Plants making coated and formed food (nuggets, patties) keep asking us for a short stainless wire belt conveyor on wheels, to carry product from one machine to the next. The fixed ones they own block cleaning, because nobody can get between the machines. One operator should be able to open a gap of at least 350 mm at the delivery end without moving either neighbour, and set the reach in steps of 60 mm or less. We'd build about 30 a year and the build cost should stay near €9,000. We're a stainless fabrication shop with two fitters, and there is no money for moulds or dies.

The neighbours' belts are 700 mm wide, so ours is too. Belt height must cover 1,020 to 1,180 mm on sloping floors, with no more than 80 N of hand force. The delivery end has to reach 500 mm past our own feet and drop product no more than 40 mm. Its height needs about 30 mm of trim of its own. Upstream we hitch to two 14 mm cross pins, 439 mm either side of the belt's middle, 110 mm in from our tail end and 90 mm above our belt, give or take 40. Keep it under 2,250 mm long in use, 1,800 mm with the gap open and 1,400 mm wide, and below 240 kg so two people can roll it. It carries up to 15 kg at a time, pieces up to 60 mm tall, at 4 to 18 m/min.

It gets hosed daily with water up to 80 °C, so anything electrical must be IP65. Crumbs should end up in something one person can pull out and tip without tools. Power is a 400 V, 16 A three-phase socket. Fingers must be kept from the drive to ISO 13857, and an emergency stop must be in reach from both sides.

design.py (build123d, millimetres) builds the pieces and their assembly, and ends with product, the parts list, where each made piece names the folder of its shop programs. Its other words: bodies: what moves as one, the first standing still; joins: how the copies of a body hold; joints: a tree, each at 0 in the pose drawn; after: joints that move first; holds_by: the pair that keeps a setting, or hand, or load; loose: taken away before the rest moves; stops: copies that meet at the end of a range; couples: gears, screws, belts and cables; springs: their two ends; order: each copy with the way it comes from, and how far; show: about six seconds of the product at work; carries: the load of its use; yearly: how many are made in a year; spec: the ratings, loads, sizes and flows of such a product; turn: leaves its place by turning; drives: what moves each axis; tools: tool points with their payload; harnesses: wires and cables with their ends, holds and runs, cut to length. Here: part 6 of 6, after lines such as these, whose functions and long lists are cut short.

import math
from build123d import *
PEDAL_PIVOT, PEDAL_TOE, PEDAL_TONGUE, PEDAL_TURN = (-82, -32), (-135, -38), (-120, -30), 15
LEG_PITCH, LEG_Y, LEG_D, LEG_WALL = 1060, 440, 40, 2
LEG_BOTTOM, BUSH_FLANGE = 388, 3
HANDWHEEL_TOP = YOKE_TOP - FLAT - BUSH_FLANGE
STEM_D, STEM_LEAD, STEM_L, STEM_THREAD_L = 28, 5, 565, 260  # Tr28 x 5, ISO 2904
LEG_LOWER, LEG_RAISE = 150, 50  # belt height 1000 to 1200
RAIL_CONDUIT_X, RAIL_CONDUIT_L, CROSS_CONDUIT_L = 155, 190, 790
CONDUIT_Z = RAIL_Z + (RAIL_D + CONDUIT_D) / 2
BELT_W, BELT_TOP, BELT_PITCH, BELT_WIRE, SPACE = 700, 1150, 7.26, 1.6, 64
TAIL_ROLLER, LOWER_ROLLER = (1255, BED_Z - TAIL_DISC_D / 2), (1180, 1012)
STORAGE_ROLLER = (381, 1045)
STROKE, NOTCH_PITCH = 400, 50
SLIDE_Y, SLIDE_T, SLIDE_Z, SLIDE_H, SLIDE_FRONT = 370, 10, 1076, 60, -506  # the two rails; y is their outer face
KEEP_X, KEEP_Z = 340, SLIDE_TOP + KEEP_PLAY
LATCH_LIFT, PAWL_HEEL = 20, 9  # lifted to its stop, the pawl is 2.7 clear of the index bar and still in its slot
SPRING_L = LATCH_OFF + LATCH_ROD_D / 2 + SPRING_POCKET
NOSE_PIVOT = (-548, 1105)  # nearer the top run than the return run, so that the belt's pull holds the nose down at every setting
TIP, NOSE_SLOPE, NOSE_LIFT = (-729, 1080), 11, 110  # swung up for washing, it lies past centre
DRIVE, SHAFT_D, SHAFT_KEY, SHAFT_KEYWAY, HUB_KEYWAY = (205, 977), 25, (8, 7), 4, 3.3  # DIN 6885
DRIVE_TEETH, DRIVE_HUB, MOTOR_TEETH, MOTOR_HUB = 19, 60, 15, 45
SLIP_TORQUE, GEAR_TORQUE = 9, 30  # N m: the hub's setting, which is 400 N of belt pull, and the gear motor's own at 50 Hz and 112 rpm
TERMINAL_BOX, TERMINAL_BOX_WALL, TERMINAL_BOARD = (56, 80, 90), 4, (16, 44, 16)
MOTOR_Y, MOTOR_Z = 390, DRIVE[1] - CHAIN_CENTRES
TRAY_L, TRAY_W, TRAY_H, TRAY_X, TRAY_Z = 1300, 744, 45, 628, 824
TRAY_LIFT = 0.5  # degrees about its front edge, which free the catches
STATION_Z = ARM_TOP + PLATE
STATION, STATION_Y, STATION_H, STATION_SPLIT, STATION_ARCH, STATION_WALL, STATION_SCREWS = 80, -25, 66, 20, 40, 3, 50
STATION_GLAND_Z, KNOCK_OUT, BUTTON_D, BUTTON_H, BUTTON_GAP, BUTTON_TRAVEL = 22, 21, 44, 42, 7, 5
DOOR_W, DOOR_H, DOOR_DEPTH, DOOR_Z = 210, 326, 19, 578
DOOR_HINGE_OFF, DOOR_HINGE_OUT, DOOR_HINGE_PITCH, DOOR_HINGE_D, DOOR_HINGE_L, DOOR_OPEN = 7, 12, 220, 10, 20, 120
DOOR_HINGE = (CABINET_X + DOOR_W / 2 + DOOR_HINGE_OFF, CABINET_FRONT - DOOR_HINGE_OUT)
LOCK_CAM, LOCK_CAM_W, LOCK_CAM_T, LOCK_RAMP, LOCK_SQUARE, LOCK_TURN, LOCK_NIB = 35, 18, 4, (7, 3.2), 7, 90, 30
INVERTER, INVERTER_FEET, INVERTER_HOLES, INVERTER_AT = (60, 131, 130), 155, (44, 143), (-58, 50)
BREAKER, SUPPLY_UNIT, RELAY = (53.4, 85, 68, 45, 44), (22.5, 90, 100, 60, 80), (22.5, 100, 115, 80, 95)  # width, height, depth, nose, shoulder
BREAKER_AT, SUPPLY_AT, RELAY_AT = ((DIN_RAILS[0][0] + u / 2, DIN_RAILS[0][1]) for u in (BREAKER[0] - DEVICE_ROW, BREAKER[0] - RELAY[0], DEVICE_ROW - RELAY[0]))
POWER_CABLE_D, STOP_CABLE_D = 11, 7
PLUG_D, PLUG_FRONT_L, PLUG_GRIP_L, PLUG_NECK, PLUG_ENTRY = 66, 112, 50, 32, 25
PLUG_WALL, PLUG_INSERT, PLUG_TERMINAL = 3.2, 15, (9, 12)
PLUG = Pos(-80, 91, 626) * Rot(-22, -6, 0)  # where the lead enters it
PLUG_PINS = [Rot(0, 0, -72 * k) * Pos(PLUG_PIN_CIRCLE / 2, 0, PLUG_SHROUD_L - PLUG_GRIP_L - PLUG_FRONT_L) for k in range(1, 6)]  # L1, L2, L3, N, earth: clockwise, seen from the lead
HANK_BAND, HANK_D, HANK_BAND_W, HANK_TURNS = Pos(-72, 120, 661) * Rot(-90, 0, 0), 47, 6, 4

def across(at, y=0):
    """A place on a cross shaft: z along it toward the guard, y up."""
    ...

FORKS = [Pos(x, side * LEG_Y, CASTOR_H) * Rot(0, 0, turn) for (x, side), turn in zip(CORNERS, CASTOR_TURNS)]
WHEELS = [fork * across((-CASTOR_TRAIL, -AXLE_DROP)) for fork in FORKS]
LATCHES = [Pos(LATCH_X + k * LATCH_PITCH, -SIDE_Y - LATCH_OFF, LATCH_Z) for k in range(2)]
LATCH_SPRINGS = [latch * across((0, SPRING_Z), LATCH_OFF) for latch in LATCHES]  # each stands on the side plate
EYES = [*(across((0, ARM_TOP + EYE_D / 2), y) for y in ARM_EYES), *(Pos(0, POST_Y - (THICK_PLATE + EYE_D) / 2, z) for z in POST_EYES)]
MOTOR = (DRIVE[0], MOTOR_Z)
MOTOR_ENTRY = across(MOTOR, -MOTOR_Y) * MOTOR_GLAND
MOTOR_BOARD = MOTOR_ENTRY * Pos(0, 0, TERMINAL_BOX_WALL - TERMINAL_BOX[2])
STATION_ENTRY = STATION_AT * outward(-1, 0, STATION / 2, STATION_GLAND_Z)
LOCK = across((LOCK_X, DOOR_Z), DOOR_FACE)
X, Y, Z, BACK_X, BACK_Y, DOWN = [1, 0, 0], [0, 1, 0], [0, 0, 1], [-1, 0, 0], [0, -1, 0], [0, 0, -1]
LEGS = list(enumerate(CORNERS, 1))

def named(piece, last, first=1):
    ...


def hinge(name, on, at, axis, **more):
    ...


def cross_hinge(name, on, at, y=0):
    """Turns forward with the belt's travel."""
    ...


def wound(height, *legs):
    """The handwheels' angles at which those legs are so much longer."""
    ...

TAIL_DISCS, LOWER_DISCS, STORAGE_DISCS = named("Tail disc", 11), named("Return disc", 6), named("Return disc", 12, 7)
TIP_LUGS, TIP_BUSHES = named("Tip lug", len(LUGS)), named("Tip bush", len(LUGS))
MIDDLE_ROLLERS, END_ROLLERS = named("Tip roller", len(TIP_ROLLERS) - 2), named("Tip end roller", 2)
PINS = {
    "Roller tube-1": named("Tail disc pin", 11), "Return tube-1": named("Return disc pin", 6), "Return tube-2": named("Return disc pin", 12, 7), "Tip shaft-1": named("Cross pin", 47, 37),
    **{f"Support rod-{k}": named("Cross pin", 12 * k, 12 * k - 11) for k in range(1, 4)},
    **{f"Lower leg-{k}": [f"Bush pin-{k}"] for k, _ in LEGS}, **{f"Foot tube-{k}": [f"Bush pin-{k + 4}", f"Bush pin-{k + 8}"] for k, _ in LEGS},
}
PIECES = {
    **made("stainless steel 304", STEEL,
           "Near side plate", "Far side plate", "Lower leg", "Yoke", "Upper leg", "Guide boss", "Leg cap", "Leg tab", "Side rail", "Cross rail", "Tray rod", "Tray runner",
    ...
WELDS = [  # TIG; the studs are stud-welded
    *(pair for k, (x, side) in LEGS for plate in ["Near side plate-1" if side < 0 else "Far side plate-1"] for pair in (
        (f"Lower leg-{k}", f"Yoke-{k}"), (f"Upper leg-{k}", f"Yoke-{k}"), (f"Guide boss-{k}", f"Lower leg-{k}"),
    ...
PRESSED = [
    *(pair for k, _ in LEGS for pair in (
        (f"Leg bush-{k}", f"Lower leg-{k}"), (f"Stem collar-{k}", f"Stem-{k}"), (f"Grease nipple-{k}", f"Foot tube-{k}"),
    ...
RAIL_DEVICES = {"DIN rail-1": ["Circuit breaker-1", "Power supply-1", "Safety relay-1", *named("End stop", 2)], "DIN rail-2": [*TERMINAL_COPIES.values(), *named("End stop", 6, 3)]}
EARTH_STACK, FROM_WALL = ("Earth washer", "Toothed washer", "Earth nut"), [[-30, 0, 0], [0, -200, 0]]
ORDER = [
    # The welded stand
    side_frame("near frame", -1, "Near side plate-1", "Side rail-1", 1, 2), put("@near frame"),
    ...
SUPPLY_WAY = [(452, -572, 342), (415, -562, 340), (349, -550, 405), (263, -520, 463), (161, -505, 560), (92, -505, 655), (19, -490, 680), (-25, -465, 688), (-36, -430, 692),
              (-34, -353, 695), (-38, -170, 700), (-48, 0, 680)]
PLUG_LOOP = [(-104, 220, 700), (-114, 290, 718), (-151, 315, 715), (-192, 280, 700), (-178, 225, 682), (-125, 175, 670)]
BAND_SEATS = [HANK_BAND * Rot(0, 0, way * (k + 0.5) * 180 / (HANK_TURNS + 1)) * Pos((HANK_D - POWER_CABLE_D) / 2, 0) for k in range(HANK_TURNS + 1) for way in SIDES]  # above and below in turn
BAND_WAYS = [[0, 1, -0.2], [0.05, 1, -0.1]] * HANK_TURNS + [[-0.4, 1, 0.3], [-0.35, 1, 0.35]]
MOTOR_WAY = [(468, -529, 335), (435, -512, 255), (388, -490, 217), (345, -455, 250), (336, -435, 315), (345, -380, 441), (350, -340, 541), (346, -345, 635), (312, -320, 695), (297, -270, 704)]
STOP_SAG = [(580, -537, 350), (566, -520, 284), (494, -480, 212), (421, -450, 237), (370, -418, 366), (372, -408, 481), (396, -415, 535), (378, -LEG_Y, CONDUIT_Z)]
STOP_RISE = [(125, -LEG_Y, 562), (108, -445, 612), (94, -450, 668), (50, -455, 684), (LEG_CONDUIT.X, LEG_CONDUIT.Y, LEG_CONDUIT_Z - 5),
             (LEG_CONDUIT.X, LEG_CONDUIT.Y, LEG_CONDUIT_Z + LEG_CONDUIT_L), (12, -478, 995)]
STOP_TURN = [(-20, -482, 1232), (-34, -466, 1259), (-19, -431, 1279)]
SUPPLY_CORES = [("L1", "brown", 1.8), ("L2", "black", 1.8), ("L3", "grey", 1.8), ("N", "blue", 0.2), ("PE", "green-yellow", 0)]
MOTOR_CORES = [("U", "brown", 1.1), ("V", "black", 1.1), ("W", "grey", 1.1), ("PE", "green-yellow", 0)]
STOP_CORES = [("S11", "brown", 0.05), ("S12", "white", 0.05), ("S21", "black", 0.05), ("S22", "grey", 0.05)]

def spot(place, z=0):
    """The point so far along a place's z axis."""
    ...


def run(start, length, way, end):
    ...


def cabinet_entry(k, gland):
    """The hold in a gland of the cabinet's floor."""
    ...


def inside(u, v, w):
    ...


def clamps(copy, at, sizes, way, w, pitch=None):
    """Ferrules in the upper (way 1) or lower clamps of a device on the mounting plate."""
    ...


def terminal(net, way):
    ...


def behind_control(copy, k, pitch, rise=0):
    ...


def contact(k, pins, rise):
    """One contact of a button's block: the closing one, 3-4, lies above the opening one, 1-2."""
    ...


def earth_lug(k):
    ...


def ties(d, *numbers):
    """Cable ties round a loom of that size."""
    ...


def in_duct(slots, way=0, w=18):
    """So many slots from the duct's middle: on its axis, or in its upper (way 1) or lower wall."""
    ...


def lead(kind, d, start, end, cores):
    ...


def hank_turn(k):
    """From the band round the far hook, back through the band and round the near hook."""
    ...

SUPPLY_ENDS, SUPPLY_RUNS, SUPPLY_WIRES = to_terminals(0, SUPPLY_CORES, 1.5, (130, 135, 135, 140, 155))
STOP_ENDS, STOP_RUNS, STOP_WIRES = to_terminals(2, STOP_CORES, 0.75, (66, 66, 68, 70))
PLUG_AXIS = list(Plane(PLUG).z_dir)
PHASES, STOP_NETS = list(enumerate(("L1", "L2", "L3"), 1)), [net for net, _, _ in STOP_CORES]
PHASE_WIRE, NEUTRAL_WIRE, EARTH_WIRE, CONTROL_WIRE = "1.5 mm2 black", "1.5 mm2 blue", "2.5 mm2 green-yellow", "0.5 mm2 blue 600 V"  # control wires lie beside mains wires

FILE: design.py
# Supply: 400 V, three phases, neutral and earth, 1.8 A, by plug and orange 5 x 1.5 lead to terminals 1 to 4, isolator, C6 breaker and inverter.
# Control: 24 V, 0.6 A, from the rail supply on L1 behind the breaker and N behind the isolator, for the safety relay.
# Belt motor: 400 V in star, 1.1 A, from the inverter by the orange 4 x 1.5 lead, whose screen both glands grip. 9 to 62 Hz give 3 to 20 m/min;
# the slip hub gives way at 9 N m, so a jammed belt pulls 400 N of the 730 that it bears.
# Emergency stop: two opening contacts, by the grey 4 x 0.75 lead and terminals 5 to 8 to the safety relay. It opens both safe torque off
# inputs of the inverter, and its third contact the hold circuit: after the blue button has reset it, the belt waits for Start.
# Start, stop and speed: three-wire control on the inverter's own 24 V, and a potentiometer on its 10 V. Stop is on its block's opening
# contact 1-2; start and reset are on the closing contact 3-4.
# Earth: the two earth terminals clamp the rail and so bond the plate; wires go on to inverter, cabinet and door.
# The 30 W of losses leave through 0.5 m2 of wall at about 12 K, so the cabinet has no fan.
HARNESSES = [
    {"name": "Supply lead",
     "ends": SUPPLY_ENDS | {"plug": {"by": "strip", "body": "plug", "at": spot(PLUG, -PLUG_ENTRY - 10), "along": PLUG_AXIS}}
     | {f"pin {net}": {"on": pin, "by": "ferrule", "at": spot(PLUG * place, PLUG_INSERT + PLUG_TERMINAL[1]), "out": PLUG_AXIS}
        for (net, _, _), pin, place in zip(SUPPLY_CORES, [*named("Plug pin", 4), "Plug earth pin-1"], PLUG_PINS)},
     "holds": cabinet_entry(0, "Large gland-1") | {"grip": {"by": "Plug grip-1", "at": spot(PLUG, -5), "along": PLUG_AXIS}}
     | {f"band {k}": {"by": "tape", "on": "Hank band-1", "at": spot(seat), "along": way} for k, (seat, way) in enumerate(zip(BAND_SEATS, BAND_WAYS))},
     "runs": [*SUPPLY_RUNS, ["strip", 35, "gland"], run("gland", 1255, SUPPLY_WAY, "band 0"), *(loop for k in range(HANK_TURNS) for loop in hank_turn(k)),
              run("band 8", 480, PLUG_LOOP, "band 9"), ["band 9", 49, "grip", 30, "plug"],
              *(["plug", 66 if net == "PE" else 61, f"pin {net}"] for net, _, _ in SUPPLY_CORES)],
     "wires": SUPPLY_WIRES + [[net, f"plug.{n}", f"pin {net}.1", f"1.5 mm2 {colour}", amps] for n, (net, colour, amps) in enumerate(SUPPLY_CORES, 1)],
     "cables": [lead("5x1.5 orange PUR cable", POWER_CABLE_D, "strip", "plug", SUPPLY_CORES)]},
    {"name": "Motor lead", "after": "Small gland-2",
     "ends": {"inverter": clamps("Inverter-1", INVERTER_AT, INVERTER, -1, 70, 7.6),
              "motor": {"on": "Motor terminal board-1", "by": "ferrule", "at": spot(MOTOR_BOARD, TERMINAL_BOARD[2]), "out": BACK_Y, "row": Z, "pitch": 9}},
     "holds": cabinet_entry(1, "Large gland-2") | {"entry": {"by": "Large gland-3", "at": spot(MOTOR_ENTRY, 10), "along": Y}},
     "runs": [["inverter", 172, "gland"], run("gland", 930, MOTOR_WAY, "entry"), ["entry", 75, "motor"]],
     "cables": [lead("4x1.5 screened orange PUR cable", POWER_CABLE_D, "inverter", "motor", MOTOR_CORES)]},
    {"name": "Stop lead", "after": "Small gland-2",
     "ends": STOP_ENDS | {"station": {"on": "Station base-1", "by": "ferrule", "at": spot(STATION_ENTRY, -STATION / 2 - 4), "out": BACK_Y, "row": X, "pitch": 6}},
     "holds": cabinet_entry(2, "Small gland-1") | {"entry": {"by": "Small gland-2", "at": spot(STATION_ENTRY, 10), "along": Y}},
     "runs": [*STOP_RUNS, ["strip", 35, "gland"], ["entry", 49, "station"],
              run("gland", 2059, [*STOP_SAG, (RAIL_CONDUIT_X - 5, -LEG_Y, CONDUIT_Z), *STOP_RISE, spot(EYES[4]), spot(EYES[3]), *STOP_TURN, *map(spot, EYES[2::-1])], "entry")],
     "wires": STOP_WIRES, "cables": [lead("4x0.75 grey cable", STOP_CABLE_D, "strip", "station", STOP_CORES)]},
    {"name": "Power wiring", "after": "Control nut-4",
     "ends": {net: terminal(net, 1) for net, _, _ in SUPPLY_CORES}
     | {"isolator in": behind_control("Isolator block-1", 0, 10, 13), "isolator out": behind_control("Isolator block-1", 0, 10, -13),
        "breaker in": clamps("Circuit breaker-1", BREAKER_AT, BREAKER, 1, 25, BREAKER[0] / 3), "breaker out": clamps("Circuit breaker-1", BREAKER_AT, BREAKER, -1, 25, BREAKER[0] / 3),
        "supply": clamps("Power supply-1", SUPPLY_AT, SUPPLY_UNIT, -1, 30, 7.6), "inverter": clamps("Inverter-1", INVERTER_AT, INVERTER, -1, 28, 7.6)},
     "holds": ties(8, 1, 2) | {f"duct {k}": {"at": in_duct(slots), "along": X} for k, slots in enumerate((-2.7, -1.7, 0, 1.8), 1)}
     | {"fork": {"at": inside(30, 175, 30), "along": Z}},
     "runs": [["inverter", 47, "duct 1"], run("PE", 42, [in_duct(-2, -1)], "duct 1"), run("breaker out", 53, [in_duct(-1, 1)], "duct 2"),
              *(run(net, length, [in_duct(-1, -1, w)], "duct 3") for net, length, w in (("L1", 48, 16), ("L2", 46, 20), ("L3", 47, 24), ("N", 51, 28))),
              run("supply", 55, [in_duct(1, 1)], "duct 4"), {"via": ["duct 1", 20, "duct 2", 34, "duct 3", 36, "duct 4"], "in": "Wiring duct-1"},
              {"via": ["duct 4", 75, "tie 1", 77, "tie 2", 125, "fork"], "cover": "ties"},
              ["fork", 170, "isolator in"], ["fork", 160, "isolator out"], ["fork", 75, "breaker in"]],
     "wires": [*(wire for n, net in PHASES for wire in ([net, f"{net}.1", f"isolator in.{n}", PHASE_WIRE, 1.8], [f"1{net}", f"isolator out.{n}", f"breaker in.{n}", PHASE_WIRE, 1.8],
                                                        [f"2{net}", f"breaker out.{n}", f"inverter.{n}", PHASE_WIRE, 1.8])),
               ["N", "N.1", "isolator in.4", NEUTRAL_WIRE, 0.2], ["1N", "isolator out.4", "supply.2", NEUTRAL_WIRE, 0.2], ["2L1", "breaker out.1", "supply.1", PHASE_WIRE, 0.2],
               ["PE", "PE.1", "inverter.4", EARTH_WIRE]]},
    {"name": "Relay supply", "after": "End stop-6",
     "ends": {"supply": clamps("Power supply-1", SUPPLY_AT, SUPPLY_UNIT, 1, 55, 5), "relay": clamps("Safety relay-1", RELAY_AT, RELAY, 1, 55, 5)},
     "runs": [["supply", 55, "relay"]],
     "wires": [[net, f"supply.{n}", f"relay.{n}", CONTROL_WIRE, 0.15] for n, net in enumerate(("+24V", "0V"), 1)]},
    {"name": "Stop wiring", "after": "End stop-6",
     "ends": {net: terminal(net, 1) for net in STOP_NETS} | {"relay": clamps("Safety relay-1", RELAY_AT, RELAY, -1, 35, 5)},
     "holds": {"duct": {"at": in_duct(2, w=31), "along": Z}},
     "runs": [*([net, 35, "duct"] for net in STOP_NETS), ["duct", 37, "relay"]],
     "wires": [[net, f"{net}.1", f"relay.{n}", CONTROL_WIRE, 0.05] for n, net in enumerate(STOP_NETS, 1)]},
    {"name": "Control wiring", "after": "Control nut-4",
     "ends": {"inverter": clamps("Inverter-1", INVERTER_AT, INVERTER, 1, 110, 3.8), "relay in": clamps("Safety relay-1", RELAY_AT, RELAY, 1, 75, 5),
              "relay out": clamps("Safety relay-1", RELAY_AT, RELAY, 1, 93, 5), "speed": behind_control("Potentiometer-1", 1, 7.6),
              "reset": contact(1, "34", 10), "start": contact(2, "34", 10), "stop": contact(3, "12", -10)},
     "holds": ties(6.5, 3, 4),
     "runs": [["inverter", 85, "tie 3", 36, "tie 4"], *(["tie 4", length, end] for end, length in {"relay in": 130, "relay out": 115, "speed": 180, "reset": 190, "start": 180, "stop": 170}.items())],
     "wires": [[*wire, CONTROL_WIRE, 0.02] for wire in (
         ("P24", "inverter.1", "relay out.1"), ("STO1", "relay out.2", "inverter.2"), ("P24", "inverter.3", "relay out.3"), ("STO2", "relay out.4", "inverter.4"),
         ("P24", "inverter.5", "relay in.3"), ("READY", "relay in.4", "stop.1"), ("HOLD", "stop.2", "inverter.6"), ("HOLD", "stop.2", "start.3"), ("RUN", "start.4", "inverter.7"),
         ("+10V", "inverter.8", "speed.1"), ("SPEED", "speed.2", "inverter.9"), ("COM", "speed.3", "inverter.10"),
         ("S33", "relay in.1", "reset.3"), ("S34", "reset.4", "relay in.2"))]},
    {"name": "Cabinet earth", "after": "Earth washer-1", "ends": {"terminal": terminal("bond", -1), "stud": earth_lug(1)},
     "runs": [run("terminal", 148, [inside(15, -145, 10), inside(90, -155, 15)], "stud")], "wires": [["PE", "terminal.1", "stud.1", EARTH_WIRE]]},
    {"name": "Door earth", "after": "Earth washer-2", "ends": {"wall": earth_lug(2), "door": earth_lug(3)},
     "runs": [["wall", 190, "door"]], "wires": [["PE", "wall.1", "door.1", EARTH_WIRE + " flex"]]},
]

product = {
    "name": "Mobile stainless wire belt conveyor with retracting nose",
    "yearly": 30,
    "pieces": PIECES,
    "bodies": {
        "frame": [],
        "motor shaft": ["Gear motor shaft-1", "Motor chain wheel-1", "Motor set screw-1"],
        "drive shaft": ["Drive shaft-1", "Belt key-1", "Chain key-1", "Drive chain wheel-1", *named("Belt sprocket", 10), *named("Plain disc", 2), *named("Set screw", 13),
                        *named("Bearing inner ring", 2), *named("Bearing grub screw", 4)],
        "tail roller": ["Roller tube-1", *TAIL_DISCS, *PINS["Roller tube-1"], *named("Roller bush", 2)],
        "lower roller": ["Return tube-1", *LOWER_DISCS, *PINS["Return tube-1"], *named("Roller bush", 4, 3)],
        "storage roller": ["Return tube-2", *STORAGE_DISCS, *PINS["Return tube-2"], *named("Roller bush", 6, 5)],
        "carriage": ["Near rail-1", "Far rail-1", "Near carriage plate-1", "Far carriage plate-1", "Storage axle-1", "Cross bar-1", "Nose axle-1", "Index bar-1", "Roller shield-1", *named("Strip comb", 2),
                     *named("Storage screw", 2), *named("Carriage rod", 4), *named("Rail screw", 8), *named("Support bar", 5), *named("Wear cap", 5), *named("Cap pin", 10), *named("Cap washer", 10),
                     *named("Bridge rod", 6), *named("Hinge plate", 2), *named("Nose rest", 2), *named("Hinge bolt", 4), *named("Handle rod", 2), *named("Pivot bolt", 2), *named("Index bolt", 2)],
        "nose": ["Nose cross rod-1", "Tip bar-1", *named("Nose cheek", 2), *named("Pivot bush", 2), *named("Nose rod", 6), *TIP_LUGS, *TIP_BUSHES, *named("Stop block", 2),
                 *named("Lift stop", 2), *named("Nose stop screw", 2), *named("Nose lock nut", 2)],
        "tip roller": ["Tip shaft-1", *MIDDLE_ROLLERS, *END_ROLLERS, *PINS["Tip shaft-1"]],
        "latch": ["Latch rod-1", "Pawl-1", *named("Latch lever", 2)],
        "door": ["Cabinet door-1", "Door flange-1", "Lock body-1", "Lock nut-1", "Earth stud-3", *(f"{piece}-3" for piece in EARTH_STACK), *named("Hinge eye half", 2)],
        "lock": ["Lock insert-1", "Lock cam-1", "Cam screw-1"],
        "emergency stop": ["Emergency stop button-1"],
        "plug": ["Plug grip-1", "Plug cap-1", "Plug front-1", "Plug earth pin-1", *named("Plug pin", 4)],
        "tray": ["Drip tray-1", *named("Tray catch", 2), *named("Tray stop", 2)],
        **{body: members for k, _ in LEGS for body, members in {
            f"handwheel {k}": [f"Handwheel-{k}"],
            f"leg {k}": [f"{piece}-{k}" for piece in ("Stem", "Stem collar", "Foot bracket", "Foot tube", "Foot bush", "Grease nipple", "Castor plate")]
            + [f"Foot bush-{k + 4}", *PINS[f"Foot tube-{k}"], *(copy for piece in ("bolt", "washer", "nut") for copy in named(f"Castor {piece}", 4 * k, 4 * k - 3))],
            f"swivel {k}": [f"Castor fork-{k}"], f"wheel {k}": [f"Castor wheel-{k}", f"Castor tyre-{k}"], f"brake {k}": [f"Castor pedal-{k}"]}.items()},
    },
    "joins": [
        *([a, b, "weld"] for a, b in WELDS), *([a, b, "press"] for a, b in PRESSED),
        *([pin, washer, "stake"] for pin, washer in zip(named("Cap pin", 10), named("Cap washer", 10))),
        *([copy, rail, "snap"] for rail, row in RAIL_DEVICES.items() for copy in row),
        ["Door gasket-1", "Cabinet frame-1", "glue"], ["Duct cover-1", "Wiring duct-1", "snap"],
        *([mount, wall, "glue"] for mount, wall in zip(named("Tie mount", 4), ["Cabinet shell-1"] * 2 + ["Cabinet frame-1"] * 2)),
    ],
    "joints": [
        cross_hinge("motor shaft", "frame", MOTOR, -MOTOR_Y), cross_hinge("drive shaft", "frame", DRIVE),
        cross_hinge("tail roller", "frame", TAIL_ROLLER), cross_hinge("lower roller", "frame", LOWER_ROLLER),
        hinge("latch", "frame", LATCHES[0].position, BACK_X, range=[0, LATCH_LIFT], holds_by="hand"),  # its springs shut it
        {"name": "carriage", "type": "slide", "on": "frame", "moves": "carriage", "at": [KEEP_X, 0, SLIDE_Z], "axis": X, "range": [0, STROKE],
         "after": {"latch": LATCH_LIFT}, "holds_by": ["Pawl-1", "Index bar-1"]},
        cross_hinge("storage roller", "carriage", STORAGE_ROLLER),
        hinge("nose", "carriage", (NOSE_PIVOT[0], 0, NOSE_PIVOT[1]), Y, range=[0, NOSE_LIFT], holds_by="hand"),  # its weight keeps it on either stop
        cross_hinge("tip roller", "nose", TIP),
        hinge("door", "frame", (*DOOR_HINGE, DOOR_Z), Z, range=[0, DOOR_OPEN], after={"lock": LOCK_TURN}),
        hinge("lock", "door", LOCK.position, Y, range=[0, LOCK_TURN], holds_by=["Lock insert-1", "Lock body-1"]),
        {"name": "emergency stop", "type": "slide", "on": "frame", "moves": "emergency stop", "at": [0, STATION_Y, STATION_Z + STATION_H], "axis": DOWN,
         "range": [0, BUTTON_TRAVEL], "holds_by": ["Emergency stop button-1", "Button collar-1"]},
        hinge("plug", "frame", PLUG.position, Y, slack=True),  # it dangles on the supply lead by its cord grip
        {"name": "tray", "type": "turn-slide", "on": "frame", "moves": "tray", "at": [TRAY_X - TRAY_L / 2, 0, TRAY_Z], "axis": X, "about": BACK_Y,
         "range": {"slide": [0, TRAY_L], "turn": [0, TRAY_LIFT]}, "after": {"tray.turn": TRAY_LIFT}, "loose": True},  # it lies on its rods and runners; its tail is lifted to draw it
        *(joint for k, (x, side) in LEGS for axle in [Plane(WHEELS[k - 1]).z_dir] for joint in (
            hinge(f"handwheel {k}", "frame", (x, side * LEG_Y, HANDWHEEL_TOP), Z, range=[-360 * LEG_LOWER / STEM_LEAD, 360 * LEG_RAISE / STEM_LEAD],
                  holds_by=[f"Handwheel-{k}", f"Stem-{k}"]),  # the thread locks itself
            {"name": f"leg {k}", "type": "slide", "on": "frame", "moves": f"leg {k}", "at": [x, side * LEG_Y, LEG_BOTTOM], "axis": DOWN, "range": [-LEG_LOWER, LEG_RAISE]},  # the castor stays on the floor and the frame rises
            hinge(f"swivel {k}", f"leg {k}", FORKS[k - 1].position, Z), hinge(f"wheel {k}", f"swivel {k}", WHEELS[k - 1].position, axle),
            hinge(f"brake {k}", f"swivel {k}", (FORKS[k - 1] * across(PEDAL_PIVOT)).position, axle, range=[0, PEDAL_TURN], holds_by=[f"Castor pedal-{k}", f"Castor fork-{k}"]))),
    ],
    "stops": [
        {"joint": "carriage", "at": 0, "between": ["Near carriage plate-1", "Carriage stop screw-1"]},
        {"joint": "carriage", "at": STROKE, "between": ["Near rail-1", "Support rod-2"]},
        {"joint": "nose", "at": 0, "between": ["Nose stop screw-1", "Nose rest-1"]},
        {"joint": "nose", "at": NOSE_LIFT, "between": ["Lift stop-1", "Hinge plate-1"]},
        {"joint": "latch", "at": 0, "between": ["Pawl-1", "Near side plate-1"]},
        {"joint": "latch", "at": LATCH_LIFT, "between": ["Pawl-1", "Latch bracket-1"]},
        {"joint": "door", "at": DOOR_OPEN, "between": ["Hinge eye half-1", "Hinge pin half-1"]},
        *({"joint": "lock", "at": at, "between": ["Lock cam-1", "Lock body-1"]} for at in (0, LOCK_TURN)),
        *({"joint": "emergency stop", "at": at, "between": ["Emergency stop button-1", "Button collar-1"]} for at in (0, BUTTON_TRAVEL)),
        *({"joint": f"leg {k}", "at": at, "between": [f"Stem-{k}", f"Guide screw-{k}"]} for k, _ in LEGS for at in (-LEG_LOWER, LEG_RAISE)),
    ],

    "springs": [{"copy": f"Latch spring-{k}", "from": ["frame", spot(seat)], "to": ["latch", spot(seat, SPRING_L)]} for k, seat in enumerate(LATCH_SPRINGS, 1)],
    "couples": [
        {"follows": "drive shaft", "drive": "motor shaft", "between": ["Drive chain wheel-1", "Motor chain wheel-1"], "belt": "Roller chain-1"},
        {"follows": "tail roller", "drive": "drive shaft", "between": ["Tail disc-6", "Belt sprocket-6"], "belt": "Wire belt-1"},
        {"follows": "lower roller", "drive": "drive shaft", "between": ["Return disc-2", "Belt sprocket-4"], "belt": "Wire belt-1"},
        *({"follows": "storage roller", "drive": "drive shaft", "between": pair, "belt": "Wire belt-1", "crossed": True}
          for pair in (["Return disc-7", "Belt sprocket-2"], ["Return disc-12", "Belt sprocket-9"])),
        *({"follows": "tip roller", "drive": "drive shaft", "between": pair, "belt": "Wire belt-1"}
          for pair in (["Tip roller-8", "Belt sprocket-8"], ["Tip end roller-1", "Belt sprocket-1"], ["Tip end roller-2", "Belt sprocket-10"])),
        *({"follows": f"leg {k}", "drive": f"handwheel {k}", "ratio": STEM_LEAD / 360, "between": [f"Stem-{k}", f"Handwheel-{k}"]} for k, _ in LEGS),
    ],
    "drives": [{"joint": "motor shaft", "by": ["Gear motor case-1", "Gear motor shaft-1"], "rated": SLIP_TORQUE, "peak": SLIP_TORQUE, "speed": 840, "brake": False}],  # all that the slip hub passes: 130 W at 62 Hz and 20 m/min
    "tools": [{"on": "Wear cap-3", "at": [-100, 0, BELT_TOP], "payload_kg": 10}, {"on": "Bed strip-3", "at": [800, -SPACE, BELT_TOP], "payload_kg": 10}],
    "carries": [{"on": named("Wear cap", 5) + named("Bed strip", 6), "newtons": 200}],
    "harnesses": HARNESSES,
    "order": ORDER,
    "show": [
        {"move": wound(-60, 2, 3) | {"latch": LATCH_LIFT}, "seconds": 0.6}, {"move": wound(0, 2, 3) | {"carriage": STROKE / 2}, "seconds": 0.8},
        {"move": wound(-60, 1, 4) | {"carriage": 0}, "seconds": 0.8}, {"move": wound(0, 1, 4) | {"latch": 0}, "seconds": 0.4}, {"move": {"nose": NOSE_SLOPE}, "seconds": 0.3},
        {"move": {"nose": 0} | {f"brake {k}": PEDAL_TURN for k, _ in LEGS}, "seconds": 0.4},
        {"move": {"motor shaft": 1440}, "seconds": 2.4, "steady": True},
        {"move": {"emergency stop": BUTTON_TRAVEL, "lock": LOCK_TURN, "tray.turn": TRAY_LIFT}, "seconds": 0.3}, {"move": {"door": 100, "tray.slide": 400}, "seconds": 0.8},
    ],
    "spec": {
        "size": [2025, 1195, 1385], "grams": 180000,
        "volts": 400, "watts": 500, "ip": 65,
        "work": [{"drive": "handwheel 1", "by": "hand", "out": "leg 1", "travel": LEG_LOWER + LEG_RAISE, "newtons": 750}],  # the most loaded leg
        "loads": [
            {"joint": "drive shaft", "newton_metres": SLIP_TORQUE * DRIVE_TEETH / MOTOR_TEETH},  # the most that the drive gives; 250 N of belt pull need 7
            {"joint": "drive shaft", "newton_metres": GEAR_TORQUE * DRIVE_TEETH / MOTOR_TEETH},  # no output: the overload that shaft and keys must bear if the slip hub has seized
        ],
        "mates": [["Near side plate-1", "UCFL 205 frame"], ["Drive shaft-1", "keyed shaft 25"]],
    },
}
